**Product:** head for a gas barbecue grill (body, lid, burners and cooking grids), without cart

**Who and why**
- Families who cook outdoors on bottled propane and want two heat zones.
- Sold to cart and post makers and as a replacement head. Middle price; cost matters, but so does a long life outdoors.
- 10,000 a year.

**Cooking**
- Main cooking surface of at least 0.23 m², carrying 15 kg.
- A smaller warming level above it, carrying 2.5 kg. It moves back as the lid opens and stays level within 5°.
- At least 9 kW in total. Left and right are set separately, each down to half heat or less.
- Lights without a match, and with one if the igniter fails.
- Temperature readable with the lid shut.
- Takes a spit rod up to 15 mm thick with the lid shut.

**Handling**
- Lid lifts with 60 N or less, stays open by itself, and can be held slightly ajar.
- At least 45 mm of finger room round the grip.
- Gas must not open when a control is merely brushed or turned.
- Survives a 100 N sideways bump on a control, and 100 N on the lid handle while the lid is held ajar.

**Size and mass**
- Closed: at most 820 mm wide, 680 mm deep and 540 mm high, everything included.
- At most 40 kg.

**Must fit**
- Cart: four 1/4-20 bolts from below, 200 mm across by 150 mm deep. Grease cup on the centre line, 50 mm behind the rear bolts.
- Hose: 3/8 inch 45° flare, 5/8-18 UNF, propane at 2.74 kPa. Its nut is tightened to 27 N m. The hose hangs clear of the hot body.
- Side shelves: two 5 mm pins a side, 65 mm apart front to back, the rear one 14.5 mm higher.

**Environment**
- Rain, sun, grease and years of heating and cooling. Must pass approval as an outdoor gas appliance.

**Maker**
- A general metal goods factory with presses, machining, bending, welding, casting, moulding and finishing, and the usual suppliers of forgings, extrusions, castings, electrical parts and fasteners.

The designer's answer:

**1. What the brief loads**

I take 250 °C for the body and lid, 350 °C for the cooking grid and 450 °C for the burners. The mechanical cases are 150 N on the grid, 25 N on the warming shelf, 100 N on a knob, 100 N on the handle of a propped lid, and 27 N m on the hose nut.

**2. A body that carries everything**

The body needs ledges, hinge lugs, bosses and a falling floor. Folded steel would be light, but each of these would be a welded piece and a joint to rust. Cast iron would hold heat well. But body and lid have about 1.3 m² of wall at 5 to 5.5 mm, or 7 litres of metal: 19 kg in aluminium, 50 kg in iron. Iron alone breaks the 40 kg limit.

I choose two die castings in aluminium A380, painted black, whose main walls lean 3.5° or more, which gives them draft. The joint steps down at the front, which opens the grid to the cook.

**3. Four lines of flame from two burners**

One straight tube per side has about 311 mm of depth. Two rows of 2.4 mm ports at 9 mm pitch give about 70 ports, or 17 W/mm² at 5.3 kW. A U-shaped tube has room for 108 ports (489 mm²), or 11 W/mm². Its arms also stand 156 mm apart, where single tubes would leave 294 mm between flames.

- Each burner is 28 x 1 mm stainless tube. Its 1.3 mm jet passes 0.84 x 1.33 mm² x √(2 x 2740 / 1.9) = 0.060 l/s of propane, which is 5.3 kW net or 5.7 kW gross.
- The jet's nose enters the air shutter by 11 mm and locates the burner's front; one screw holds the rear. The burner can therefore grow in length, but only 1 mm is drawn between shutter and jet. At 450 °C it grows 0.32 m x 0.0175 mm/m K x 430 K = 2.4 mm, ahead of the slower body, so this gap must be widened.
- 32 ceramic briquets on a rod rack spread the heat. They cost 3.5 kg and a slower start.

**4. Air up, grease down, through one floor**

The floor falls 2° to the rear and 2° from each side, to a 20 mm drain over the cart's cup. Twelve air holes have 6 mm collars and lie under solid parts of a radiation shield, so drips through the shield's own holes land beside them.

**5. A sloping panel and a level jet**

A 45° panel is easy to read from above. A valve with its outlet in line with the stem would then fire its jet 45° into the floor. A vertical panel would cure that, but hides the settings from a standing cook. I keep the slope and forge a brass valve body whose outlet leaves at 45° to the stem, so the jet is level.

- A tapered plug brings four graded ports past the inlet. At low only a 0.9 mm port is open: 1 / √(1 + (1.69 / 0.81)²) = 43% of the bare jet's flow, against about 97% at high.
- At off, a cross pin stands in a notch. The knob needs a 2.5 mm push before it turns.

**6. Bumps and spanners kept off the gas threads**

A 100 N bump acts 80 mm from the valve's thread axis: 8 N m, about what tightens that thread. So each stem runs through a stainless bush clamped to the panel.

- The bush takes 100 x 64 / 35 = 183 N. The stem sees 100 N x 29 mm / 25 mm³ = 115 MPa.
- At 4 N m the nut clamps with about 2 kN, so the bush slips near 600 N.
- Taper threads do not come tight in one exact place. The bush floats 3.5 mm in its hole until its nut is tightened.

The hose nut bends the inlet elbow's shank. An R 1/8 thread like the valves', even if solid, would see 27 N m / 62 mm³ = 435 MPa. An R 3/8 shank with a 10 mm bore sees about 103 MPa. The elbow points down, and the hose hangs about 40 mm off the casting.

**7. Lid and warming shelf as one linkage**

A shelf fixed in the lid would tip its food out at 94°. One fixed in the body would cover the rear of the grid. I hang the shelf's rear on a rod in the lid and stand its front on wire legs from the body. It moves 151 mm back and tilts 3.2° at most.

- The lid turns on two 8 mm pins. Hinge side play is 1.3 mm a side shut and about 0.8 mm open. A body 100 °C hotter than the lid takes 0.4 mm of it.
- Lifting takes about 10.5 kg x 9.81 x 0.27 / 0.555 = 50 N.
- A bent 8 mm rod on the left wall props the lid about 10° ajar. It leans past centre on a rest screw, so the lid's weight holds it there.

**8. Lighting**

One push-button spark generator feeds two electrodes, each with a 4 mm gap under a small box that traps gas. A 20 mm hole in each side takes a match.

**Making, at 10,000 a year**

- Body and lid: die cast, drilled, painted; the body is also tapped. Openings follow the draw, and bosses are cored.
- Panel, ends, shields, brackets, feet: pierced, blanked and folded, with inside radii of one thickness.
- Burners, handle, grids, racks: tube or rod, cut, bent where needed, and welded. Lid stop: bent and threaded.
- Venturis and air shutters: deep drawn, then pierced.
- Valves: forged body, turned plug and jet, stem cut from rod, die-cast zinc cap. Plug and seat are lapped last.
- Manifold: 21.3 mm steel pipe with welded, tapped sockets, painted.
- Knobs: moulded in glass-filled nylon.

**Bought**

Thermometer, spark generator, electrodes, briquets, inlet elbow, lid-stop knob, clips, seals and fasteners.

**Assembly**

1. Screw the radiation shield into the body; fit collector boxes, electrodes and earth lugs.
2. Lower the burners in tilted, passing each inlet out through its front hole; add their shields and shutters.
3. Build the valves on the manifold and leak test it. Set the valve shield in place and bolt the manifold on through it.
4. Connect the igniter's leads, pass the panel's loose bushes over the stems and screw the panel on from inside the body. Centre and tighten the bushes, then push on the knobs.
5. Fit the lid stop, briquet rack, briquets and grid.
6. Fit handle, thermometer and shelf to the lid; pin the lid on and spring in the shelf's legs.

**Check against the brief**

- Cooking surface: met, 608 x 432 mm = 0.26 m² against 0.23.
- 15 kg on the grid: met by calculation. On nine rods at mid-span it gives 81 MPa; annealed 304 yields near 104 MPa at 350 °C.
- Shelf level: met, 3.2° at worst against 5°. 2.5 kg: about 200 MPa in the hard-drawn legs, which yield above 600 MPa, with the load at a front corner; sag to be tested.
- Heat: met by calculation, about 10 kW at high against 9; low is 45% of high against 50%. To be measured.
- Lighting: spark to be tested; match holes provided.
- Temperature reading: met, dial on the lid's front.
- Spit: met. A 15 mm rod in the side notches passes 10 mm below the lid's edge.
- Lid force: about 50 N, and 4 N more with a full shelf, against 60 N; to be tested. Staying open: missed in wind, and to be tested in still air, because balance lies only a little before the 94° stop. A gust could drop the hot lid on the cook's hands, so before release it needs a catch that holds it open in wind and can be let go without touching hot metal. The model doesn't have one. Still to be worked out are the gust it must hold and the force that puts on it, a place on lid and body that clears the shelf's legs and the shut lid, and a release that stays cool and within the cook's reach.
- Finger room: met, 57 mm behind the grip and 51 mm to the lid's skirt, against 45 mm.
- Accidental opening: met by the push lock. Gas tightness to be tested.
- Knob bump: met by calculation, 115 MPa in the stem at mid-grip and 143 MPa at the knob's top edge, if the stem is ordered in half-hard rod, which yields at 170 MPa or more. Propped lid with 100 N: missed in annealed 304, which yields near 118 MPa at 250 °C. The rod sees about 165 MPa, so it must be cold drawn or thicker, then tested.
- Size: met, about 740 x 600 x 480 mm against 820 x 680 x 540, lid-stop knob included.
- Mass: estimated 36 kg, to be weighed.
- Cart, hose and shelf fittings: sizes met, with bolts 200 x 150 mm, drain 50 mm behind them, 5/8-18 flare, and 5 mm pins 65 mm apart, stepped 14.5 mm. At 27 N m the elbow's 103 MPa is under the 120 MPa or so of forged CW617N; to be tested. The side shelf's load has no figure yet: the buyer must give it, then the pins need a sum and a test.
- Heating and cooling: missed until the 1 mm gap between shutter and jet is widened to about 3 mm, then to be tested.
- Weather, valve and hose temperatures, approval: to be tested.
- Price: not costed; to be worked out at 10,000 a year before release.

**Trade-offs I accept**

- Making our own valves adds lapping and testing.
- Electrodes are not keyed and are set by eye.
- The lid's hinge holes need an angle drilling head.
- There is hardly room for a second spanner at the inlet elbow once the panel is on.
- Each jet's sealing ring is centred by hand.

design.py (build123d, millimetres) builds the pieces and their assembly, and ends with product, the parts list, where each made piece names the folder of its shop programs. Its other words: bodies: what moves as one, the first standing still; joins: how the copies of a body hold; joints: a tree, each at 0 in the pose drawn; stops: copies that meet at the end of a range; loops: pins that close a linkage; springs: their two ends; cables: drawn only; order: each copy with the way it comes from, and how far; show: about six seconds of the product at work; stands: false if it is held, hung or bolted down; mounted: what a wall, door or bench holds; carries: the load of its use; yearly: how many are made in a year; spec: the ratings, loads, sizes and flows of such a product. Part 1 of 3:

FILE: design.py
"""Gas grill head: die-cast firebox and lid, two tube burners, plug valves, spark ignition, retracting warming rack."""
from functools import cache
from math import acos, atan2, cos, degrees, hypot, pi, radians, sin, tan

from build123d import *


def slope(angle):
    return tan(radians(angle))


def polar(radius, angle):
    return Vector(radius * cos(radians(angle)), radius * sin(radians(angle)))


SIDES = (-1, 1)
REACH = 400  # clear of every face
ON_BASE = (Align.CENTER, Align.CENTER, Align.MIN)
HANGING = (Align.CENTER, Align.CENTER, Align.MAX)
ALONG_X, ALONG_Y, FLIP = Plane.YZ.location, Rot(-90, 0, 0), Rot(180, 0, 0)

# Both castings
# Inside corners without a named radius are drawn sharp
WALL, LID_WALL, DRAFT = 5, 5.5, 3
FRONT_RIM_Z, SIDE_RIM_Z = 265, 339  # the lid lies on these
HINGE_X, HINGE_Y, HINGE_PIN_D, HINGE_HOLE = 190, 258, 8, 8.5
HINGE_CLIP_HOLE, PIVOT_CLIP_HOLE = 2, 1.5  # for bridge pins
LUG_T, LUG_R, LUG_DROP, HOOD_PLAY, HOOD_TAIL, EAR_DROP = 11, 10, 50, 0.6, 24, 13
HOOD_SIDE_PLAY, HOOD_CHEEK = 1.3, 6.8  # at the pin; the draft narrows the play as the lid opens

# Firebox
CREASE_Z, BOX_HALF, BOX_FRONT, BOX_REAR = 194, 333.5, -202, 216  # at the crease
TAPER, CORNER_LEAN, SIDE_LEAN, REAR_LEAN = 15.5, 19.5, 3.5, 5
FLOOR_Z, FLOOR_FALL, FLOOR_R, BOX_R = 6, 2, 25, 8
DISH_HALF, DISH_Y, DISH_UP = 273, (-130, 153), 1  # inside its foot rim the floor also falls from both sides
FRONT_WALL_Y = -191  # between the gussets, at the crease
BEAD, BEAD_H, FLANGE_Y, FLANGE_Z = 3, 22, -231, 249
GUSSET_Y, GUSSET_Z, GUSSET_TOP, GUSSET_FOOT = -237, 68, (266, 305), (281, 290)
SPIT_Y, SPIT_W, SPIT_BOSS_R = 20, 20, 24
POCKET_Y, POCKET_X, POCKET_Z, POCKET_W = 8, 290.5, (39, 113), (46, 30)
LIGHTING_D, LIGHTING_Z = 20, 46
SHELF_HOLE_D, SHELF_HOLE_Z, SHELF_HOLE_SPAN = 8, 62, 282
GUSSET_HOLE = (-294, 232)
PAD_Y, PAD_HALF, LEDGE_Z = -150, 218, 124  # burner pad and briquet ledges
REAR_STEPS = ((174, 290, LEDGE_Z - WALL), (198, 300, FLANGE_Z))  # y, half width and z of each ceiling
MOUNTS, MOUNT_D, MOUNT_TOP = [(s * 100, y) for s in SIDES for y in (-70, 80)], 14, 20  # blind bosses
MOUNT_THREAD, MOUNT_PITCH, MOUNT_DEEP = 6.35, 1.27, 12  # 1/4-20 UNC, for cart bolts from below
VENTS = [(s * x, y) for s in SIDES for x, y in ((50, -70), (50, 30), (50, -20), (95, -20), (140, -20), (185, -20))]  # under the radiation shield's solid parts
VENT_D, COLLAR_D, COLLAR_H = 28, 36, 6  # the collars keep grease out of the air holes
FLUES, FLUE_H = ((0, 330), (-265, 100), (265, 100)), 16  # middle and width of the exhaust gaps in the rear rim, 74 cm2
DRAIN_Y, DRAIN_D, SUMP_D = 130, 20, 44  # at the floor's lowest point
BOSS_D, BOSS_Z, SHIELD_BOSSES = 11, 36, [(s * 130, y) for s in SIDES for y in (-85, 45)]

# Lid
LID_HALF, LID_DEEP, SKIRT_H, SKIRT_R, SKIRT_DRAFT = 353.5, 247, 12, 12, 2
SKIRT_T = 3.5  # clears a hot firebox's rim with the lid at the end of its side play
LID_FRONT, LID_REAR, LID_SIDE, NOSE_SIDE = -233.5, 232, 339.5, 342  # at the foot of each wall
FRONT_SLOPE, REAR_SLOPE, SIDE_SLOPE, NOSE_SLOPE = 23.5, 30, 20.5, 13
CROWN_Z, CROWN_R, BROW_R, EDGE_R, COVE_R = 476, 1450, 30, 10, 3
STEP_BACK, NOSE_TOP, FACET_Y = 30, 453, -140
RIBS, RIB_PITCH, RIB_W, RIB_H, RIB_CUT_Z = 15, 38.5, 6.5, 2, (307, 391, 458)
BADGE_Y, BADGE_DEEP, BADGE_RIBS = -96, 64, 4

# Handle and thermometer; heights are on the lid's front
HANDLE_Z, HANDLE_HALF, HANDLE_D, HANDLE_WALL, HANDLE_OUT, HANDLE_R = 288, 272, 28, 1.2, 77, 72  # one radius to each bend
GRIP_D, GRIP_BORE, GRIP_L = 35, 26, 151
INSULATOR_T, HANDLE_PLUG_D, HANDLE_PLUG_L, WELD_CHAMFER = 1, 25.3, 6, 1.5
HANDLE_WASHER, GAUGE_WASHER = (6.1, 11.8, 1.6), (4.1, 7.6, 0.9)  # DIN 127 M6 and M4, pressed flat
GAUGE_Z, GAUGE_W, GAUGE_H, GAUGE_T, DIAL_Z, GAUGE_STUD_X, GAUGE_HOLE = 430, 64, 56, 11, 3, 19, 22
POINTER_Y, SCALE_R, SCALE_HALF, TICKS = -16, 29, 42, 7

# Control panel
SHEET, THIN_SHEET = 1, 0.8
PANEL_HALF, PANEL_Y, PANEL_Z, PANEL_FACE, PANEL_SLOPE, PANEL_TILT = 257, -272, 48, 40, 86, 45
PANEL_BACK, PANEL_LIP = 44, 13
PANEL_RETURN = 8
KNOB_X, KNOB_UP, KNOB_GAP, IGNITER_X, IGNITER_D = 147, 31, 11, -219, 22  # valves square to the panel
KNOB_D, KNOB_H, KNOB_DRAFT, KNOB_WALL = 46, 34, 3, 2.5
KNOB_GRIP, KNOB_BOSS_D, SOCKET_DRAFT, CLIP_T = 15, 11.5, 0.55, 0.5  # the D socket and its spring clip
STEM_STRAY = 3.5  # how far a stem may stand off its place once its valve is tight
BUSH_BORE, BUSH_LEAD_D, BUSH_THREAD, BUSH_L, BUSH_NECK, BUSH_FLANGE = 7, 9, (10, 1), 10, (8.6, 2), (24, 2)  # under the knob
BUSH_WASHER = (10.5, 23, 2.5)  # DIN 6796 M10, drawn flat
LABEL_T, LABEL_MARGIN, IGNITER_NUT_D = 0.5, 3, 36
SHELF_PINS, SHELF_PIN_D, SHELF_PIN_L, SHELF_COLLAR, SHELF_TAIL_D = ((-255, 67.5), (-190, 82)), 5, 14.5, (8, 2.5), 4
PANEL_SCREW_X, PANEL_SCREW_Z = 244, (95, 165)

# Valve, about the plug's axis from the inlet port
VALVE_DEPTH, BARREL_D, VALVE_TOP, VALVE_FLANGE, CAP_SCREW_X = 42, 19, 12, (31, 6), 12.5
SEAT_D, SEAT_TAPER, SEAT_END, CHAMBER_D, CHAMBER_END = 12.4, 4, -8, 9, -14
GAS_THREAD_D, GAS_PITCH, GAS_TAPER, GAS_GAUGE, MAKE_UP = 9.73, 0.907, 1 / 16, 4, 5.5  # R 1/8 (ISO 7-1): hand tight at the gauge length, then spanner tight
INLET_BOSS, INLET_THREAD, INLET_RELIEF_D, INLET_BORE = (14, 17), (19, 25.5), 8.6, 4
OUTLET_DROP, OUTLET_L, OUTLET_D, OUTLET_BORE, OUTLET_TAP = 12, 23, 13, 4.5, (8, 1, 11)
PLUG_ENDS, PLUG_HEAD, PLUG_BORE, SPRING_POCKET, PLUG_PLAY = (-7, 10), (10, 18.5), (4, 1.5), (6.5, 4.5), 0.02
HIGH_AT, LOW_AT, PUSH = 90, 160, 2.5
PLUG_PORTS = ((80, 2.2), (108, 1.3), (129, 0.6), (152, 0.9))  # knob angle and bore: graded, so that the flow falls evenly from high to low
STEM_D, STEM_FLAT, STEM_FOOT, CROSS_PIN_Z, CROSS_PIN, CROSS_PIN_HOLE = 6.35, 4.8, 14, 17, (2.5, 12), 2.48  # 1/4 inch D stem
CAP_T, CAP_DOME, TRACK_R, NOTCH_W = 2.5, (19, 9.5), 7.7, 3.3
SPRING_D, SPRING_WIRE, SPRING_COILS, SPRING_FREE = 6, 0.7, 6, 14.5
JET_D, JET_BORE, JET_LAND, JET_THREAD_L, JET_HEX, JET_NOSE = 1.3, 4, 3, 10, (11, 4), (8, 12)  # 5.5 kW of propane at 2.74 kPa
JET_SEAL = 1

# Manifold
PIPE_D, PIPE_WALL, PIPE_HALF, PIPE_PLUG_T = 21.3, 2.8, 172, 2  # 1/2 inch schedule 40 pipe
SOCKET_D, SOCKET_L, SOCKET_FROM, PIPE_HOLE_DEEP = 14.9, 9.5, 4, 8.5
FLARE_D, FLARE_PITCH, FLARE_BORE, FLARE_THREAD, FLARE_L = 15.88, 1.411, 7.1, (9.5, 20), 25  # SAE 3/8 flare, 5/8-18 UNF
ELBOW_FLATS, ELBOW_LEG, ELBOW_THREAD_L, ELBOW_BORE = 17.5, 26, 12, 10
ELBOW_THREAD_D, ELBOW_PITCH, ELBOW_GAUGE, ELBOW_MAKE_UP = 16.66, 1.337, 6.4, 8  # R 3/8 (ISO 7-1): it bears the torque of the hose's nut
INLET_SOCKET_D, INLET_SOCKET_L, INLET_SOCKET_CONE, INLET_SOCKET_BORE = 22, 25, (7, 13), 8
INLET_SOCKET_TAP, INLET_SOCKET_PILOT = 10.5, (15.25, 13)
BRACKET_T, BRACKET_X, BRACKET_SCREW_Z, BRACKET_FOOT = 2, 88, (82, 102), 26

# Burners and ignition
BURNER_D, BURNER_WALL, BURNER_R, BURNER_FRONT, BURNER_REAR, BURNER_FLAT, BURNER_HOLE = 28, 1, 78, -128, 115, 10, 38
PORT_D, PORT_PITCH, PORT_LEAN, PORT_START, MIXER_D, MIXER_END = 2.4, 9, 50, -78, 22, 109
VENTURI_D, THROAT_D, VENTURI_T, VENTURI_CONE, VENTURI_L = 26, 19.7, 1.2, (26, 35), 41
SHUTTER_T, SHUTTER_L, SHUTTER_R, SHUTTER_SWING = 0.6, 26, 2, 56  # from wide open to shut
WINDOWS, WINDOW_D, WINDOW_AT, LOCK_AT = (90, 210, 330), 11.5, 9, 19
FOOT_W, FOOT_L, BURNER_SHIELD_Z, BURNER_SHIELD_W, BOSS_THREAD = 26, 24, 30, 34, 10
ELECTRODE_X, ELECTRODE_Z, SPACER_L, SPACER_WALL, COLLECTOR, SPARK_GAP = 37, 80, 58, 1.5, (28, 26, 15), 4
RADIATION_SHIELD, RADIATION_Y = (440, 170), -20
VALVE_SHIELD_Z, VALVE_SHIELD_OFF, VALVE_SHIELD_HALF, BURNER_NOTCH_W = (50, 178), 12, 227, 38
VALVE_SHIELD_WINDOWS = ((BRACKET_X, 40, 64, 117), (ELECTRODE_X, 26, 58, 94))  # x, width, lowest and highest z

# Grids
ROD_D, SET_DOWN = 6, 0.03
GRID_RODS, GRID_PITCH, GRID_FRONT, GRID_REAR, GRID_BACK, GRID_BAR_Y = 29, 21.5, -222, 210, 50, (-214, 199)
GRID_HALF = 326  # the two bars on the ledges centre the grid between the walls, clear of the lid stop
RACK_RODS, RACK_PITCH, RACK_Y, RACK_BAR_Y, RACK_HALF = 24, 24, (-162, 182), (-156, 10, 177), 296
BRIQUET, BRIQUET_ROWS, BRIQUET_PITCH = (60, 24), 4, 80

# Warming rack: the pivots are (y, z)
RACK_PIVOT, LEG_FOOT, LEG_HEAD_Y = Vector(164, 389), Vector(128, 286), 17
WIRE_D, PIVOT_HALF, LEG_TIP_X, WIRE_PLAY = 5, 331, 348, 0.5
LEG_D = 4  # hard-drawn wire, a little thinner than the pivot rod, sprung into the firebox's holes
EYE_X, LEG_X, SHELF_WIRES, SHELF_PITCH, SHELF_FRONT, SHELF_RIB_PITCH = 306, 315, 9, 21, -20, 130

# Lid stop, on the left wall: its knob stands outside
STOP_PIVOT, STOP_TIP, STOP_D, STOP_BEND_R, STOP_OUT, STOP_SWING = Vector(-24, 288), Vector(-88, 24), 8, 10, 37, 92
STOP_KNOB, STOP_TAIL, STOP_THREAD, STOP_NOTCH_W, STOP_LEAN_AT = (19, 32), 28, 10, 13, 20
STOP_BOLT, STOP_PITCH, STOP_NUT_T, STOP_PLAY = 8, 1.25, 4, 0.3


def mirrored(*half):
    """A profile from its right half."""
    return [*half, *[(-x, z) for x, z in reversed(half)]]


def prism(side, front, inset=0):
    """The solid that has this side view (y, z) and this front view (x, z), with all faces moved in by inset."""
    with BuildPart() as block:
        for plane, points, mode in ((Plane.YZ, side, Mode.ADD), (Plane.XZ, front, Mode.INTERSECT)):
            with BuildSketch(plane):
                Polygon(*points, align=None)
                if inset:
                    offset(amount=-inset, kind=Kind.INTERSECTION)
            extrude(amount=REACH, both=True, mode=mode)
    return block.part


def drill(holes):
    """Cuts holes (mouth, direction, diameter, depth) in the piece that is being built."""
    add([Solid.make_cylinder(d / 2, depth + 4, Plane(at - way * 4, z_dir=way)) for at, way, d, depth, *_ in holes], mode=Mode.SUBTRACT)


def box_x(z):
    return BOX_HALF + (z - CREASE_Z) * slope(SIDE_LEAN if z > CREASE_Z else TAPER)


def box_rear(z):
    return BOX_REAR + (z - CREASE_Z) * slope(REAR_LEAN if z > CREASE_Z else TAPER)


def box_corner(z):
    return BOX_FRONT - (z - CREASE_Z) * slope(CORNER_LEAN)


def box_front(z):
    return FRONT_WALL_Y - (z - CREASE_Z) * slope(TAPER)


def floor_z(x, y):
    """The underside of the dished floor."""
    return FLOOR_Z + DISH_UP + (abs(x) - y) * slope(FLOOR_FALL)


def lid_front(z):
    return LID_FRONT + (z - FRONT_RIM_Z - LID_WALL) * slope(FRONT_SLOPE)


def lid_x(z):
    return LID_SIDE - (z - SIDE_RIM_Z - LID_WALL) * slope(SIDE_SLOPE)


def facing(y, z, tilt, x=0):
    """A plane whose normal points to the front, and up by tilt."""
    return Plane((x, y, z), x_dir=(1, 0, 0), z_dir=(0, -cos(radians(tilt)), sin(radians(tilt))))


def on_lid(x, z):
    return facing(lid_front(z), z, FRONT_SLOPE, x)


def on_front(x, z):
    return facing(box_front(z), z, -TAPER, x)


def on_pad(x, z):
    return facing(PAD_Y - (z - BURNER_Z) * slope(DRAFT), z, -DRAFT, x)


def on_left(y, z):
    """The inner face of the firebox's left wall; the normal points into the box."""
    return Plane((-box_x(z), y, z), x_dir=(0, 1, 0), z_dir=(cos(radians(SIDE_LEAN)), 0, sin(radians(SIDE_LEAN)))).offset(WALL)


def rim_line(drop=0.0, back=0.0):
    """The stepped joint between lid and firebox in side view, lowered by drop; back moves its slant to the rear."""
    low, high, behind = FRONT_RIM_Z - drop, SIDE_RIM_Z - drop, STEP_BACK + LID_WALL + back
    return [(-REACH, low), (lid_front(low) + behind, low), (lid_front(high) + behind, high), (REACH, high)]


def under(line):
    return [*line, (REACH, -REACH), (-REACH, -REACH)]


def over(line):
    return [*line, (REACH, 2 * REACH), (-REACH, 2 * REACH)]


ACROSS = mirrored((REACH, -REACH), (REACH, 2 * REACH))
BOX_RIM = rim_line(back=1.5)
LID_EDGE = rim_line(SKIRT_H - LID_WALL, SKIRT_H - LID_WALL)
GRID_LEDGE_Z = FLANGE_Z + WALL
HOOD_HALF = LUG_T / 2 + HOOD_SIDE_PLAY + HOOD_CHEEK
HINGE_CLIP_Z = -2 * HOOD_HALF - 2.5
LID_OPEN = DRAFT + degrees(atan2(LUG_R + HOOD_PLAY, HOOD_TAIL + 0.3) + acos(LUG_R / hypot(LUG_R + HOOD_PLAY, HOOD_TAIL + 0.3)))

# The panel's section, along the middle of the sheet
PANEL_LINE = [Vector(PANEL_Y, PANEL_Z)]
for length, heading in ((PANEL_FACE, 90), (PANEL_SLOPE, PANEL_TILT), (PANEL_BACK, 90 + TAPER), (PANEL_LIP, PANEL_TILT), (20, PANEL_TILT - 80)):
    PANEL_LINE.append(PANEL_LINE[-1] + polar(length, heading))


def on_panel(x, up=KNOB_UP):
    at = PANEL_LINE[1] + polar(up, PANEL_TILT)
    return facing(at.X, at.Y, 90 - PANEL_TILT, x).offset(SHEET / 2)


def on_valve(x):
    return on_panel(x).offset(-VALVE_DEPTH)


OUTLET = Plane((0, 0, -OUTLET_DROP), x_dir=(1, 0, 0), z_dir=(0, cos(radians(PANEL_TILT)), -sin(radians(PANEL_TILT))))
INLET = Plane.XZ
JET_AT = OUTLET.offset(OUTLET_L + JET_SEAL)
JET_SEAT = on_valve(0).from_local_coords(JET_AT.origin)
BURNER_Z, MOUTH_Y = JET_SEAT.Z, JET_SEAT.Y + JET_HEX[1] + 1 + SHUTTER_T + SHUTTER_R
THREAD_END = SOCKET_FROM + SOCKET_L - MAKE_UP  # from the pipe's axis to the tip of a valve's thread
PIPE_AT = on_valve(0).location * Pos(0, -INLET_THREAD[1] - THREAD_END)
FOOT_Y = BURNER_REAR + BURNER_D / 2
FOOT_SCREW_Y = FOOT_Y + FOOT_L - 9
BOSSES = SHIELD_BOSSES + [(s * KNOB_X, FOOT_SCREW_Y) for s in SIDES]

# The lid stop's arm leaves its eye on a tangent; swung up past centre, it leans on the rest screw and props the lid ajar
STOP_EYE_R, STOP_OFF = (STOP_BOLT + 0.5 + STOP_D) / 2, STOP_NUT_T + STOP_PLAY + STOP_D / 2
STOP_TANGENT = degrees(atan2(STOP_TIP.Y, STOP_TIP.X) + acos(STOP_EYE_R / STOP_TIP.length))
STOP_SCREW = STOP_PIVOT + polar(STOP_EYE_R - (STOP_D + STOP_BOLT) / 2, STOP_TANGENT - STOP_SWING) + polar(STOP_LEAN_AT, STOP_TANGENT - STOP_SWING - 90)
STOP_NOTCH = STOP_PIVOT + Vector(STOP_TIP.X, STOP_TIP.Y * cos(radians(SIDE_LEAN)) + (STOP_NOTCH_W - STOP_D) / 2)
STOP_KNOB_AT = STOP_TIP - Vector(STOP_TAIL - STOP_THREAD, 0, STOP_OUT)

# The warming rack hangs under its pivot rod and stands on the legs' bail
REAR_EYE_R, FRONT_EYE_R = WIRE_D + WIRE_PLAY / 2, WIRE_D
SHELF_Z = RACK_PIVOT.Y - REAR_EYE_R
LEG_HEAD = Vector(LEG_HEAD_Y, SHELF_Z - FRONT_EYE_R)

@cache
def firebox_form(inset):
    """The firebox as a solid, up past its rim: inset 0 is its outside, inset WALL its room."""
    top, rise = SIDE_RIM_Z + 20, inset * (1 + slope((TAPER + SIDE_LEAN) / 2))
    with BuildPart() as form:
        crease, grow = CREASE_Z + rise, rise * slope(TAPER)
        add(prism([(box_corner(-20), -20), (box_rear(-20), -20), (BOX_REAR + grow, crease), (box_corner(crease), crease)],
                  mirrored((box_x(-20), -20), (BOX_HALF + grow, crease)), inset))
        floor = Plane((0, 0, FLOOR_Z), x_dir=(1, 0, 0), z_dir=(0, slope(FLOOR_FALL), 1)).offset(inset)
        split(bisect_by=floor)
        fillet(form.faces().sort_by(Axis.Z)[0].edges(), FLOOR_R - inset)
        fillet([e for e in form.edges() if abs(e.center().X) > 200 and abs(e.center().Y) > 120 and e.center().Z < CREASE_Z - 2 * WALL], BOX_R - inset)
        front = box_corner(top) + inset / cos(radians(CORNER_LEAN))
        with BuildSketch(Plane.XY.offset(top), mode=Mode.PRIVATE) as mouth:
            with Locations((0, (front + box_rear(top) - inset) / 2)):
                RectangleRounded(2 * (box_x(top) - inset), box_rear(top) - inset - front, BOX_R - inset)
        loft([form.faces().sort_by(Axis.Z)[-1], mouth.face().moved(Pos(0, 0, top - mouth.face().center().Z))], ruled=True)
        # Front flange and gussets, then the front wall set back between the gussets
        flare = (top - FLANGE_Z) * slope(DRAFT)
        add(prism([(FLANGE_Y, FLANGE_Z), (FRONT_WALL_Y, FLANGE_Z), (FRONT_WALL_Y, top), (FLANGE_Y - flare, top)],
                  mirrored((BOX_HALF + 2, FLANGE_Z), (BOX_HALF + 2 + flare, top)), inset))
        gusset = prism([(box_corner(GUSSET_Z) + 1, GUSSET_Z), (PAD_Y + 20, GUSSET_Z), (PAD_Y + 20, top), (GUSSET_Y - flare, top), (GUSSET_Y, FLANGE_Z)],
                       [(GUSSET_TOP[0] + 5, GUSSET_Z), (GUSSET_FOOT[1], GUSSET_Z), (GUSSET_TOP[1], FLANGE_Z), (GUSSET_TOP[1] + flare, top),
                        (GUSSET_TOP[0] - WALL - flare, top), (GUSSET_TOP[0] - WALL, FLANGE_Z)], inset)
        add([gusset, gusset.mirror(Plane.YZ)])
        wide = GUSSET_FOOT[0] + (GUSSET_FOOT[0] - GUSSET_TOP[0]) * (GUSSET_Z - FLOOR_R) / (FLANGE_Z - GUSSET_Z)
        add(prism([(-300, FLOOR_R), (box_front(FLOOR_R) - 1, FLOOR_R), (box_front(PANEL_Z), PANEL_Z), (box_front(FLANGE_Z), FLANGE_Z), (-300, FLANGE_Z)],
                  mirrored((wide, FLOOR_R), (GUSSET_TOP[0], FLANGE_Z)), -inset), mode=Mode.SUBTRACT)
        # Recesses whose ceilings are the ledges inside: burner pad in front, two steps behind
        for y, half, z in ((on_pad(0, LEDGE_Z - WALL).origin.Y, PAD_HALF, LEDGE_Z - WALL), *REAR_STEPS):
            out, spread = (1 if y > 0 else -1), z * slope(DRAFT)
            add(prism([(y - out * spread, 0), (y, z), (out * 300, z), (out * 300, 0)], mirrored((half + spread, 0), (half, z)), -inset), mode=Mode.SUBTRACT)
        low, high = POCKET_Z
        spread = (POCKET_W[0] - POCKET_W[1]) / 2 * high / (high - low)
        pocket = prism([(POCKET_Y + y, z) for y, z in mirrored((POCKET_W[1] / 2 + spread, 0), (POCKET_W[1] / 2, high))],
                       [(POCKET_X - low * slope(2), 0), (BOX_HALF, 0), (BOX_HALF, high), (POCKET_X + (high - low) * slope(2), high)], -inset)
        pocket = pocket.fillet(4 + inset, [e for e in pocket.edges() if 50 < e.center().Z and e.center().X < BOX_HALF - 5 and abs(e.center().Y - POCKET_Y) > 5])
        add([pocket, pocket.mirror(Plane.YZ)], mode=Mode.SUBTRACT)
        # The dish reaches the walls inside, and leaves a foot rim outside; grease runs to the sump
        half, (near, far) = (BOX_HALF, (-BOX_HALF, BOX_HALF)) if inset else (DISH_HALF, DISH_Y)
        high, spread = DISH_UP + half * slope(FLOOR_FALL), 20 * slope(2 * DRAFT)
        add(floor * prism([(near - spread, high - 19), (far + spread, high - 19), (far, high + 1), (near, high + 1)],
                          [*mirrored((half, high), (half + spread, high - 20)), (0, DISH_UP)]), mode=Mode.SUBTRACT)
        with Locations((0, DRAIN_Y, inset)):
            Cone(SUMP_D / 2 - inset, SUMP_D / 2 + 3 - inset, 12, align=ON_BASE)
    return form.part


@cache
def firebox_openings():
    """Cast openings: spit notches, the lid stop's notch, exhaust gaps and air holes."""
    with BuildPart() as openings:
        for y, z, width, flare, sides in ((SPIT_Y, SIDE_RIM_Z - BEAD_H, SPIT_W, 0, SIDES), (STOP_NOTCH.X, STOP_NOTCH.Y, STOP_NOTCH_W, 13, (-1,))):
            with BuildSketch(*[Plane.YZ.offset(s * box_x(z)) for s in sides]):
                with Locations((y, z)):
                    Circle(width / 2)
                draft = 40 * slope(DRAFT)
                lip = polar(width / 2, -DRAFT)
                Polygon((y - lip.X, z + lip.Y), (y + lip.X, z + lip.Y), (y + lip.X + draft + 2 * flare, z + 40), (y - lip.X - draft, z + 40), align=None)
            extrude(amount=15, both=True)
        with BuildSketch(Plane.XZ.offset(-box_rear(SIDE_RIM_Z))) as flues:
            for x, width in FLUES:
                with Locations((x, SIDE_RIM_Z - FLUE_H)):
                    Polygon(*mirrored((width / 2, 0), (width / 2 + 2 * FLUE_H * slope(2 * DRAFT), 2 * FLUE_H)), align=None)
            fillet(flues.vertices().group_by(Axis.Y)[0], WALL)
        extrude(amount=10, both=True)
        with Locations(*[(x, y, floor_z(x, y) - 2) for x, y in VENTS]):
            Cone(VENT_D / 2, VENT_D / 2 + 1, WALL + COLLAR_H + 3, align=ON_BASE)
    return openings.part


def boss_recesses():
    """The bosses on the floor are cored from below."""
    with BuildPart() as recesses:
        with Locations(*[(x, y, -1) for x, y in BOSSES]):
            Cone(4.3, 2.9, BOSS_Z - BOSS_THREAD - 7, align=ON_BASE)
        with Locations(*[(x, y, -1) for x, y in MOUNTS]):
            Cone(2.4, 1.65, MOUNT_DEEP + 2.5, align=ON_BASE)
    return recesses.part


@cache
def firebox_casting():
    with BuildPart() as box:
        # Bead round the rim, with a boss under each spit notch
        low, top = FLANGE_Z - 0.5, SIDE_RIM_Z + 5
        add(prism([(FLANGE_Y + 0.5, low), (box_rear(low) + BEAD, low), (box_rear(top) + BEAD, top), (FLANGE_Y - 4, top)],
                  mirrored((box_x(low) + BEAD, low), (box_x(top) + BEAD, top))))
        fillet([e for e in box.edges() if low + 1 < e.center().Z < top - 1], 4)
        with BuildSketch(Plane.YZ):
            Polygon(*over([(-REACH, FLANGE_Z), (lid_front(FLANGE_Z) + STEP_BACK + BEAD_H, FLANGE_Z),
                           (lid_front(SIDE_RIM_Z - BEAD_H) + STEP_BACK + BEAD_H, SIDE_RIM_Z - BEAD_H), (REACH, SIDE_RIM_Z - BEAD_H)]), align=None)
            with Locations((SPIT_Y, SIDE_RIM_Z - BEAD_H + 1)):
                Circle(SPIT_BOSS_R)
        extrude(amount=REACH, both=True, mode=Mode.INTERSECT)
        add(firebox_form(0))
        add(prism(under(BOX_RIM), ACROSS), mode=Mode.INTERSECT)
        # Hinge lugs, drafted both ways from the rim
        rear, fall = HINGE_Y + LUG_R, LUG_DROP * slope(DRAFT)
        with BuildPart(mode=Mode.PRIVATE) as lug:
            with BuildSketch(Plane.YZ):
                Polygon((BOX_REAR, SIDE_RIM_Z), (rear, SIDE_RIM_Z), (rear - 0.6 * fall, SIDE_RIM_Z - 0.6 * LUG_DROP),
                        (BOX_REAR, SIDE_RIM_Z - LUG_DROP), align=None)
                with Locations((HINGE_Y, SIDE_RIM_Z)):
                    Circle(LUG_R)
            extrude(amount=LUG_T, both=True)
            with BuildSketch(Plane.XZ):
                Polygon(*mirrored(*[(LUG_T / 2 - abs(dz) * slope(DRAFT), SIDE_RIM_Z + dz) for dz in (-LUG_DROP, 0, 2 * LUG_R)]), align=None)
            extrude(amount=-REACH, mode=Mode.INTERSECT)
        with Locations(*[(s * HINGE_X, 0) for s in SIDES]):
            add(lug.part)
        add(firebox_form(WALL), mode=Mode.SUBTRACT)
        for x, y in BOSSES:
            with Locations((x, y, BOSS_Z)):
                Cone(BOSS_D / 2 + 1.1, BOSS_D / 2, BOSS_Z - floor_z(x, y) - WALL + 1, align=HANGING)
                Cone(1.3, 1.85, BOSS_THREAD, align=HANGING, mode=Mode.SUBTRACT)
        for x, y in MOUNTS:
            middle = floor_z(x, y) + WALL / 2
            with Locations((x, y, middle)):
                Cone(MOUNT_D / 2, MOUNT_D / 2 + 0.8, middle, align=HANGING)
                Cone(MOUNT_D / 2 + 0.8, MOUNT_D / 2 - 1, MOUNT_TOP - middle, align=ON_BASE)
        with Locations(*[(x, y, floor_z(x, y) + WALL + COLLAR_H) for x, y in VENTS]):
            Cone(COLLAR_D / 2 + 1, COLLAR_D / 2, COLLAR_H + 2, align=HANGING)
        add(boss_recesses(), mode=Mode.SUBTRACT)
        add(firebox_openings(), mode=Mode.SUBTRACT)
    return box.part


def firebox_holes():
    """Mouth, direction, diameter, depth, and the pitch if it is tapped."""
    left = [on_left(*p).offset(-WALL) for p in ((STOP_PIVOT.X, STOP_PIVOT.Y), (STOP_SCREW.X, STOP_SCREW.Y))]
    holes = [(p.origin, p.z_dir, STOP_BOLT + 1, WALL + 2) for p in left]
    holes.append((Vector(GUSSET_HOLE[0], GUSSET_Y, GUSSET_HOLE[1]), Vector(0, 1, 0), 8, 18))
    holes.append((Vector(0, DRAIN_Y), Vector(0, 0, 1), DRAIN_D, WALL + 2))
    holes += [(Vector(x, y, 0), Vector(0, 0, 1), MOUNT_THREAD, MOUNT_DEEP, MOUNT_PITCH) for x, y in MOUNTS]
    holes += [(Vector(x, y, BOSS_Z), Vector(0, 0, -1), 5, BOSS_THREAD, 0.8) for x, y in BOSSES]
    for s in SIDES:
        inward = Vector(-s, 0, 0)
        holes += [(Vector(s * (HINGE_X + LUG_T / 2), HINGE_Y, SIDE_RIM_Z), inward, HINGE_HOLE, LUG_T + 2),
                  (Vector(s * box_x(LEG_FOOT.Y), LEG_FOOT.X, LEG_FOOT.Y), inward, LEG_D + WIRE_PLAY, WALL + 2),
                  (Vector(s * (POCKET_X + 1), POCKET_Y, LIGHTING_Z), inward, LIGHTING_D, 14)]
        holes += [(Vector(s * box_x(SHELF_HOLE_Z), POCKET_Y + k * SHELF_HOLE_SPAN / 2, SHELF_HOLE_Z), inward, SHELF_HOLE_D, WALL + 3) for k in SIDES]
        front = [(on_pad(s * KNOB_X, BURNER_Z), BURNER_HOLE), (on_pad(s * ELECTRODE_X, ELECTRODE_Z), 8.5),
                 *[(on_pad(s * BRACKET_X, z), 5.5) for z in BRACKET_SCREW_Z], *[(on_front(s * PANEL_SCREW_X, z), 5.5) for z in PANEL_SCREW_Z]]
        holes += [(p.origin, -p.z_dir, d, WALL + 2) for p, d in front]
    return holes


def make_firebox():
    with BuildPart() as box:
        add(firebox_casting())
        drill(firebox_holes())
    return box.part


@cache
def lid_profile(inset):
    """The lid's side view: sloping front, crown and sloping rear."""
    low, top, rise = FRONT_RIM_Z - 40, CROWN_Z + 10, SIDE_RIM_Z + LID_WALL
    with BuildSketch(Plane.YZ) as side:
        Polygon((lid_front(low), low), *[(LID_REAR - (z - rise) * slope(REAR_SLOPE), z) for z in (low, top)], (lid_front(top), top), align=None)
        with Locations((0, CROWN_Z - CROWN_R)):
            Circle(CROWN_R, mode=Mode.INTERSECT)
        fillet(side.vertices().sort_by(Axis.Y)[-2:], BROW_R)
        if inset:
            offset(amount=-inset, kind=Kind.INTERSECTION)
    return side.sketch


def lid_shell(foot, lean, inset):
    """The lid's profile between two sides that lean in from foot (x, z), with their edges rounded."""
    with BuildPart() as shell:
        extrude(lid_profile(inset), amount=REACH, both=True)
        with BuildSketch(Plane.XZ):
            Polygon(*mirrored(*[(foot[0] - inset / cos(radians(lean)) - (z - foot[1]) * slope(lean), z) for z in (200, 500)]), align=None)
        extrude(amount=REACH, both=True, mode=Mode.INTERSECT)
        fillet([e for e in shell.edges() if abs(e.center().X) > 200 and e.center().Z > FRONT_RIM_Z], EDGE_R - inset)
    return shell.part


@cache
def lid_form(inset):
    """The lid as a solid, down past its edge: inset 0 is its outside, inset LID_WALL its room."""
    rim, foot, step = SIDE_RIM_Z + LID_WALL, SIDE_RIM_Z + LID_WALL - 4.5 - 2 * inset, lambda z: lid_front(z) + STEP_BACK
    with BuildPart() as form:
        add(lid_shell((LID_SIDE, rim), SIDE_SLOPE, inset))
        add(prism(over([(-REACH, NOSE_TOP), (step(NOSE_TOP), NOSE_TOP), (step(foot), foot), (REACH, foot)]), ACROSS, inset), mode=Mode.INTERSECT)
        # A facet on each side leads from the wall to the steeper nose
        apex = Vector(lid_x(NOSE_TOP), step(NOSE_TOP) + 2, NOSE_TOP)
        facet = Plane(apex, z_dir=(Vector(LID_SIDE - 5, step(rim), rim) - apex).cross(Vector(LID_SIDE, FACET_Y, rim) - apex)).offset(-inset)
        chip = facet.location * Solid.make_box(400, 400, 30).moved(Pos(-200, -200)) & Solid.make_box(100, 120, 130, Plane((280, -200, NOSE_TOP - 131 - inset)))
        add([chip, chip.mirror(Plane.YZ)], mode=Mode.SUBTRACT)
        with BuildPart():  # the nose, with a cove at its foot
            add(lid_shell((NOSE_SIDE, FRONT_RIM_Z + LID_WALL), NOSE_SLOPE, inset))
            if not inset:
                with Locations((0, LID_FRONT - 5, FRONT_RIM_Z + LID_WALL)):
                    Box(2 * NOSE_SIDE + 10, 200, 2, align=(Align.CENTER, Align.MIN, Align.MAX))
            top = NOSE_TOP + 0.5 + inset
            add(prism([(-REACH, 200), (step(NOSE_TOP) + 18 + inset, 200), (step(NOSE_TOP) + 4 + inset, top), (-REACH, top)], ACROSS), mode=Mode.INTERSECT)
            if not inset:
                fillet(foot_edges(edges(), FRONT_RIM_Z + LID_WALL, NOSE_SIDE, LID_FRONT, step(NOSE_TOP)), COVE_R)
        with BuildPart() as skirt:  # the stepped rim
            grow = 1.5 - SKIRT_T * inset / LID_WALL
            with BuildSketch(Plane.XY.offset(FRONT_RIM_Z - 35)):
                RectangleRounded(2 * (LID_HALF + grow), 2 * (LID_DEEP + grow), SKIRT_R + grow)
            extrude(amount=130, taper=SKIRT_DRAFT)
            with BuildSketch(Plane.YZ) as steps:
                Polygon(*under(rim_line(inset - LID_WALL, inset - LID_WALL)), align=None)
                fillet(steps.vertices().filter_by_position(Axis.X, -300, 0), 4)
            extrude(amount=REACH, both=True, mode=Mode.INTERSECT)
            if not inset:
                treads = Shell(skirt.faces().filter_by(lambda f: f.normal_at().Z > 0.2))
                fillet(treads.edges().filter_by(lambda e: abs(e.center().X) > 1 or abs(e.center().Y) > LID_REAR), COVE_R)
        if not inset:
            fillet(foot_edges(form.edges(), rim, LID_SIDE, step(rim) + 5, LID_REAR), COVE_R)
    return form.part


def foot_edges(found, z, half, front, rear):
    """The edges at height z within half a width, between front and rear."""
    return found.filter_by_position(Axis.Z, z - 0.01, z + 0.01).filter_by_position(Axis.X, -half - 1, half + 1).filter_by_position(Axis.Y, front - 1, rear + 1)


def lid_rib():
    """One rib, from the front rim over the crown to the rear rim."""
    path = Wire(lid_profile(0).edges().sort_by(Axis.Z)[1:])
    with BuildPart() as rib:
        with BuildSketch(Plane(path @ 0, x_dir=(-1 if (path @ 0).Y < 0 else 1, 0, 0), z_dir=path % 0)) as section:
            Polygon(*mirrored((RIB_W / 2 + 1.5, -RIB_H), (RIB_W / 2 + 1.5, -0.15), (RIB_W / 2 - 0.3, 0.15), (RIB_W / 4, RIB_H)), align=None)
            fillet(section.vertices().filter_by_position(Axis.Y, 0, RIB_H), 1.2)
        sweep(path=path)
        add(prism(over(rim_line(-2)), ACROSS), mode=Mode.INTERSECT)
    return rib.part


def hinge_hood(inset):
    """The hood over a hinge lug: inset 0 is its outside, inset LID_WALL its room. Its tail stops the open lid against the lug."""
    top, low, tail = SIDE_RIM_Z + LUG_R + HOOD_PLAY + LID_WALL - inset, SIDE_RIM_Z - 15 - inset, HINGE_Y + HOOD_TAIL + inset
    half, spread = HOOD_HALF - HOOD_CHEEK * inset / LID_WALL, slope(DRAFT)
    return prism([(LID_REAR - 14 - inset, top), (tail, top), (tail + (top - low) * spread, low), (LID_REAR - 14 - inset, low)],
                 mirrored((half + (SIDE_RIM_Z - low) * spread, low), (half - (top - SIDE_RIM_Z) * spread, top)))


def hinge_ears():
    """A hood's two cheeks, carried down past the lid's edge round the pin."""
    edge, low = LID_EDGE[-1][1], SIDE_RIM_Z - EAR_DROP
    half = HOOD_HALF + (SIDE_RIM_Z - edge) * slope(DRAFT)
    return prism([(HINGE_Y + y, z) for y, z in mirrored((EAR_DROP + 2, edge), (EAR_DROP / 2, low))],
                 mirrored((half, edge), (half - (edge - low) * slope(DRAFT), low))) - hinge_hood(LID_WALL)


@cache
def lid_casting():
    rib, outer = lid_rib(), (RIBS - 1) / 2 * RIB_PITCH
    badge_x, badge_w = BADGE_RIBS * RIB_PITCH / 2 - outer, BADGE_RIBS * RIB_PITCH
    run_out = lambda end, low: [(lid_front(end) + (z - end) * slope(DRAFT), z) for z in (500, low)]
    with BuildPart() as lid:
        add(lid_form(0))
        for k in range(RIBS):
            with Locations((k * RIB_PITCH - outer, 0)):
                if k in (0, RIBS - 1):  # these end above the handle
                    add(rib - prism([(-REACH, 0), (-REACH, 500), *run_out(RIB_CUT_Z[0], 0)], ACROSS))
                elif k == RIBS // 2:  # and this one leaves room for the thermometer
                    add(rib - prism([(-REACH, RIB_CUT_Z[1]), (-REACH, 500), *run_out(RIB_CUT_Z[2], RIB_CUT_Z[1])], ACROSS))
                else:
                    add(rib)
        # Name panel: a raised frame round a field with a fine border
        lean = BADGE_Y / CROWN_R
        badge = Plane((badge_x, BADGE_Y, CROWN_Z - CROWN_R * (1 - cos(lean))), x_dir=(1, 0, 0), z_dir=(0, sin(lean), cos(lean)))
        for shrink, start, height, mode in ((0, -2, 4.6, Mode.ADD), (8, 2.6, -1.5, Mode.SUBTRACT), (20, 0.5, 1.6, Mode.ADD), (26, 2.6, -1.5, Mode.SUBTRACT)):
            with BuildSketch(badge.offset(start)):
                Rectangle(badge_w - shrink, BADGE_DEEP - shrink)
            extrude(amount=height, taper=15, mode=mode)
        with Locations(*[(s * HINGE_X, 0) for s in SIDES]):
            add(hinge_hood(0))
            add(hinge_hood(LID_WALL), mode=Mode.SUBTRACT)
        add(lid_form(LID_WALL), mode=Mode.SUBTRACT)
        add(prism(over(LID_EDGE), ACROSS), mode=Mode.INTERSECT)
        with Locations(*[(s * HINGE_X, 0) for s in SIDES]):
            add(hinge_ears())
    return lid.part


def lid_holes():
    front = [(on_lid(0, GAUGE_Z), GAUGE_HOLE)]
    holes = []
    for s in SIDES:
        front += [(on_lid(s * HANDLE_HALF, HANDLE_Z), 6.6), (on_lid(s * GAUGE_STUD_X, GAUGE_Z), 4.5)]
        holes += [(Vector(s * (HINGE_X + HOOD_HALF), HINGE_Y, SIDE_RIM_Z), Vector(-s, 0, 0), HINGE_HOLE, 2 * HOOD_HALF + 2),
                  (Vector(s * lid_x(RACK_PIVOT.Y), RACK_PIVOT.X, RACK_PIVOT.Y), Vector(-s, 0, 0), WIRE_D + WIRE_PLAY, LID_WALL + 3)]
    return holes + [(p.origin, -p.z_dir, d, LID_WALL + 2) for p, d in front]


def make_lid():
    with BuildPart() as lid:
        add(lid_casting())
        drill(lid_holes())
    return lid.part


def turned(*profile):
    """A solid of revolution about z from (radius, z) points."""
    with BuildPart() as solid:
        with BuildSketch(Plane.XZ):
            Polygon(*profile, align=None)
        revolve(axis=Axis.Z)
    return solid.part

def rod(d, length, wall=0, align=None):
    """Bar or tube along z, centred unless aligned."""
    with BuildPart() as bar:
        Cylinder(d / 2, length, align=align or Align.CENTER)
        if wall:
            Hole(d / 2 - wall)
    return bar.part


def washer(bore, d, t):
    return rod(d, t, (d - bore) / 2, ON_BASE)


def swept(path, d, wall=0):
    with BuildPart() as bar:
        with BuildSketch(Plane(path @ 0, z_dir=path % 0)):
            Circle(d / 2)
            if wall:
                Circle(d / 2 - wall, mode=Mode.SUBTRACT)
        sweep(path=path)
    return bar.part


def bent(points, radius):
    with BuildLine() as path:
        FilletPolyline(*points, radius=radius)
    return path.wire()


def folded(plane, points, t, width):
    """Sheet along a middle line, with inside radii of one thickness."""
    path = plane * bent(points, 1.5 * t)
    with BuildPart() as sheet:
        with BuildSketch(Plane(path @ 0, x_dir=plane.z_dir, z_dir=path % 0)):
            Rectangle(width, t)
        sweep(path=path)
    return sheet.part


def flange(a, b, run, t):
    """A flange on the edge a to b of a plate that lies on z = 0, left of that edge. run: its middle line, (out, up)."""
    a, b = Vector(a), Vector(b)
    along = (b - a).normalized()
    return folded(Plane((a + b) / 2 + Vector(0, 0, t / 2), x_dir=along.cross(Vector(0, 0, 1)), z_dir=-along), [(-1, 0), *run], t, (b - a).length)


def crosswise(z):
    """The place of a hole along x through the z axis."""
    return Pos(0, 0, z) * Rot(0, 90, 0)


def drilled(at, way, d, depth):
    """A drill's hole with its point."""
    return Plane(at, z_dir=way) * turned((0, -2), (d / 2, -2), (d / 2, depth), (0, depth + d / 2 * slope(31)))


# Handle and thermometer

def handle_path():
    return bent([(-HANDLE_HALF, 0, INSULATOR_T), (-HANDLE_HALF, 0, HANDLE_OUT), (HANDLE_HALF, 0, HANDLE_OUT), (HANDLE_HALF, 0, INSULATOR_T)], HANDLE_R)


def make_handle():
    return swept(handle_path(), HANDLE_D, HANDLE_WALL)


def make_handle_plug():
    """Tapped M6; its chamfer takes the weld, which is dressed flush."""
    r = HANDLE_PLUG_D / 2
    return turned((3, 0), (r - WELD_CHAMFER, 0), (r, WELD_CHAMFER), (r, HANDLE_PLUG_L), (3, HANDLE_PLUG_L))


def make_grip():
    return rod(GRIP_D, GRIP_L, (GRIP_D - GRIP_BORE) / 2)


def make_thermometer():
    with BuildPart() as gauge:
        with BuildSketch():
            RectangleRounded(GAUGE_W, GAUGE_H, 7)
        extrude(amount=GAUGE_T)
        with BuildSketch(Plane.XY.offset(DIAL_Z)):
            RectangleRounded(GAUGE_W - 8, GAUGE_H - 8, 3)
        extrude(amount=GAUGE_T, mode=Mode.SUBTRACT)
        with BuildSketch(Plane.XY.offset(DIAL_Z)):  # the scale's arc and ticks
            with BuildLine():
                CenterArc((0, POINTER_Y), SCALE_R, 90 - SCALE_HALF, 2 * SCALE_HALF)
            trace(line_width=0.6)
            with Locations((0, POINTER_Y)), PolarLocations(SCALE_R, TICKS, 90 - SCALE_HALF, 2 * SCALE_HALF, endpoint=True):
                Rectangle(4, 0.8)
        extrude(amount=-0.4, mode=Mode.SUBTRACT)
        with Locations((0, POINTER_Y, DIAL_Z)):
            Hole(1.05, 2.2)
        with Locations(*[(s * GAUGE_STUD_X, POINTER_Y, DIAL_Z) for s in SIDES]):
            Cylinder(3.5, 1, align=ON_BASE)
        Cylinder(GAUGE_HOLE / 2 - 1, LID_WALL, align=HANGING)
        Cylinder(2.5, 50, align=HANGING)
        with Locations(*[(s * GAUGE_STUD_X, 0) for s in SIDES]):
            Cylinder(2, 11, align=HANGING)
    return gauge.part


def make_pointer():
    with BuildPart() as pointer:
        with BuildSketch(Plane.XY.offset(1.2)):
            Circle(3.5)
            Polygon((0, -0.8), (SCALE_R - 4, -0.3), (SCALE_R - 4, 0.3), (0, 0.8), align=None)
        extrude(amount=0.8)
        with Locations((0, 0, 1.2)):
            Cylinder(1, 3.3, align=HANGING)
    return pointer.part


def make_thermometer_window():
    with BuildPart() as window:
        with BuildSketch():
            RectangleRounded(GAUGE_W - 8, GAUGE_H - 8, 3)
        extrude(amount=1)
    return window.part


def make_hinge_pin():
    with BuildPart() as pin:
        add(turned(*hinge_pin_profile()))
        with Locations(crosswise(HINGE_CLIP_Z)):
            Hole(HINGE_CLIP_HOLE / 2)
    return pin.part


def hinge_pin_profile():
    r, length = HINGE_PIN_D / 2, 5 - HINGE_CLIP_Z
    return [(0, -length), (r - 0.8, -length), (r, 1 - length), (r, 0), (r + 2.5, 0), (r + 2.5, 2.4), (r + 1.9, 3), (0, 3)]


# Warming rack, grids and lid stop

def rack_end_path():
    """A wire with an eye at each end: the front one is threaded onto the legs, the rear one hangs on the pivot rod."""
    with BuildLine() as path:
        CenterArc(LEG_HEAD, FRONT_EYE_R, 90, 270)
        Line((LEG_HEAD.X, SHELF_Z), (RACK_PIVOT.X, SHELF_Z))
        CenterArc(RACK_PIVOT, REAR_EYE_R, -90, 270)
    return Plane.YZ * path.wire()


def make_rack_end():
    return swept(rack_end_path(), WIRE_D)


def rack_legs_path():
    half = [(LEG_X, LEG_HEAD.X, LEG_HEAD.Y), (box_x(LEG_FOOT.Y) - WALL - 5, LEG_FOOT.X, LEG_FOOT.Y), (LEG_TIP_X, LEG_FOOT.X, LEG_FOOT.Y)]
    return bent([(-x, y, z) for x, y, z in half[::-1]] + half, 1.5 * LEG_D)


def make_rack_legs():
    return swept(rack_legs_path(), LEG_D)


CLIPS = [s * x for s in SIDES for x in (EYE_X + WIRE_D / 2 + 0.9, lid_x(RACK_PIVOT.Y) - LID_WALL - 1.5)]  # beside the rack's eyes and the lid's walls


def make_pivot_rod():
    with BuildPart() as bar:
        Cylinder(WIRE_D / 2, 2 * PIVOT_HALF)
        with Locations(*[crosswise(x) for x in CLIPS]):
            Hole(PIVOT_CLIP_HOLE / 2)
    return bar.part


def make_rack_wire():
    return rod(WIRE_D, 2 * EYE_X + WIRE_D)


def make_rack_rib():
    return rod(WIRE_D, (SHELF_WIRES - 1) * SHELF_PITCH + 2 * WIRE_D)


def grid_rod_path():
    return bent([(0, GRID_FRONT, 0), (0, GRID_REAR, 0), (0, GRID_REAR, GRID_BACK)], 1.5 * ROD_D)


def make_grid_rod():
    return swept(grid_rod_path(), ROD_D)


def make_grid_bar():
    return rod(ROD_D, 2 * GRID_HALF)


def make_grid_tie():
    return rod(ROD_D, (GRID_RODS - 1) * GRID_PITCH + ROD_D)


def make_briquet_rod():
    return rod(ROD_D, RACK_Y[1] - RACK_Y[0])


def make_briquet_bar():
    return rod(ROD_D, 2 * RACK_HALF)


def make_briquet():
    width, height = BRIQUET
    with BuildPart() as briquet:
        with BuildSketch():
            RectangleRounded(width, width, 8)
        extrude(amount=height, taper=12)
    return briquet.part


def lid_stop_path():
    lift = Vector(0, 0, STOP_OFF)
    with BuildLine() as path:
        add(Pos(lift) * Edge.make_circle(STOP_EYE_R, start_angle=STOP_TANGENT, end_angle=STOP_TANGENT + 270))
        FilletPolyline(polar(STOP_EYE_R, STOP_TANGENT) + lift, STOP_TIP + lift, STOP_TIP - Vector(0, 0, STOP_OUT),
                       STOP_TIP - Vector(STOP_TAIL, 0, STOP_OUT), radius=STOP_BEND_R)
    return path.wire()


def make_lid_stop():
    return swept(lid_stop_path(), STOP_D)


def make_stop_knob():
    d, length = STOP_KNOB
    with BuildPart() as knob:
        Cone(STOP_D / 2 + 2.5, d / 2, length - d / 2, align=ON_BASE)
        with Locations((0, 0, length - d / 2)):
            Sphere(d / 2, arc_size1=0, align=ON_BASE)
        Cylinder(STOP_D / 2, STOP_THREAD + 2, align=ON_BASE, mode=Mode.SUBTRACT)
    return knob.part


# Burners; their origin is on the inlet's axis at y = 0

def burner_path(front=BURNER_FRONT):
    centre = BURNER_REAR - BURNER_R
    with BuildLine() as path:
        Line((-BURNER_R, front), (-BURNER_R, centre))
        CenterArc((0, centre), BURNER_R, 180, -180)
        Line((BURNER_R, centre), (BURNER_R, front))
    return path.wire()


def burner_ports():
    """Mouth and direction of each port: a row on each flank, and one across each arm to carry the flame over.
    Between the mixing tube and the shield's leg a single row fires upward."""
    path, ports = burner_path(PORT_START), []
    count = round(path.length / PORT_PITCH)
    for k in range(count + 1):
        at, outward = path @ (k / count), Vector(0, 0, 1).cross(path % (k / count))
        leans = (-PORT_LEAN, -PORT_LEAN / 3, PORT_LEAN / 3, PORT_LEAN) if k in (0, count) else (-PORT_LEAN, PORT_LEAN)
        for lean in leans if abs(at.X) > MIXER_D else (PORT_LEAN / 3,):
            way = outward * sin(radians(lean)) + Vector(0, 0, cos(radians(lean)))
            ports.append((at + way * BURNER_D / 2, -way, PORT_D, 3))
    return ports


MIXER_HOLE = Vector(0, BURNER_REAR - BURNER_D / 2 - 2), Vector(0, 1, 0), MIXER_D + 0.25, BURNER_D / 2


def make_burner_tube():
    flat_w, round_y = pi * (BURNER_D - BURNER_WALL) / 2 + BURNER_WALL, BURNER_FRONT + BURNER_FLAT + 1.2 * BURNER_D
    with BuildPart() as end:  # pressed shut
        for wall, mode in ((0, Mode.ADD), (BURNER_WALL - 0.02, Mode.SUBTRACT)):
            for y, width, height in ((BURNER_FRONT + BURNER_FLAT, flat_w, 2 * BURNER_WALL), (round_y, BURNER_D + 0.02, BURNER_D)):
                with BuildSketch(Plane.XZ.offset(-y)):
                    SlotOverall(width - 2 * wall, height - 2 * wall)
            loft(mode=mode)
        with BuildSketch(Plane.XZ.offset(-BURNER_FRONT)):
            SlotOverall(flat_w, 2 * BURNER_WALL)
        extrude(amount=-BURNER_FLAT)
    with BuildPart() as tube:
        add(swept(burner_path(round_y), BURNER_D, BURNER_WALL))
        add([Solid.make_cylinder(d / 2, depth + 1, Plane(at - way, z_dir=way)) for at, way, d, depth in burner_ports()], mode=Mode.SUBTRACT)
        add(drilled(*MIXER_HOLE), mode=Mode.SUBTRACT)
        with Locations(*[(s * BURNER_R, 0) for s in SIDES]):
            add(end.part)
    return tube.part


MIXER_START = MOUTH_Y + VENTURI_CONE[1] + 0.5


def make_mixing_tube():
    return rod(MIXER_D, MIXER_END - MIXER_START, BURNER_WALL, ON_BASE)


def venturi_holes():
    """Three air windows, and the lock screw's pilot underneath, where a driver reaches it from below the panel."""
    return [(polar((VENTURI_D - VENTURI_T) / 2, at) - Vector(0, 0, z), -polar(1, at), d, 4)
            for at, z, d in (*[(at, WINDOW_AT, WINDOW_D) for at in WINDOWS], (90, LOCK_AT, 2.3))]


def venturi_form(inset, length=VENTURI_L):
    """Inset 0 is the outside, inset VENTURI_T the inside; it hangs from its mouth at z = 0."""
    mouth, throat = VENTURI_D / 2 - inset, THROAT_D / 2 - inset
    start, end = [inset * tan(atan2(mouth - throat, VENTURI_CONE[1] - VENTURI_CONE[0]) / 2) - z for z in VENTURI_CONE]
    with BuildPart() as form:
        with BuildSketch(Plane.XZ) as half:
            Polygon((0, 0), (mouth, 0), (mouth, start), (throat, end), (throat, -length), (0, -length), align=None)
            for z, radius in ((start, 5 * VENTURI_T - inset), (end, 4 * VENTURI_T + inset)):
                fillet(half.vertices().filter_by_position(Axis.Y, z - 0.1, z + 0.1), radius)
        revolve(axis=Axis.Z)
    return form.part


def make_venturi():
    with BuildPart() as venturi:
        add(venturi_form(0))
        add(venturi_form(VENTURI_T), mode=Mode.SUBTRACT)
        drill(venturi_holes())
    return venturi.part


SHUTTER_BORE = VENTURI_D + 0.2
SHUTTER_D = SHUTTER_BORE + 2 * SHUTTER_T
SHUTTER_SLOT, SHUTTER_SLOT_W = SHUTTER_D * sin(radians(SHUTTER_SWING / 2) + 3 / SHUTTER_D), 3.2


def shutter_cup(inset):
    """Inset 0 is the cup's outside, inset SHUTTER_T its inside; the venturi's mouth is at z = 0."""
    with BuildPart() as cup:
        with Locations((0, 0, inset - SHUTTER_R - SHUTTER_T)):
            Cylinder(SHUTTER_D / 2 - inset, SHUTTER_L, align=ON_BASE)
        fillet(cup.edges().sort_by(Axis.Z)[0], SHUTTER_R + SHUTTER_T - inset)
    return cup.part


def shutter_windows():
    ways = [polar(1, at + SHUTTER_SWING / 2) for at in WINDOWS]
    return [(way * (SHUTTER_BORE + SHUTTER_T) / 2 + Vector(0, 0, WINDOW_AT), -way, WINDOW_D, 4) for way in ways]


def make_air_shutter():
    with BuildPart() as shutter:
        add(shutter_cup(0))
        add(shutter_cup(SHUTTER_T), mode=Mode.SUBTRACT)
        Hole(JET_NOSE[0] / 2 + 0.15)
        drill(shutter_windows())
        with BuildSketch(Plane.XZ), Locations((0, LOCK_AT)):  # the lock screw's slot is punched through both walls
            SlotOverall(SHUTTER_SLOT, SHUTTER_SLOT_W)
        extrude(amount=SHUTTER_BORE, both=True, mode=Mode.SUBTRACT)
    return shutter.part
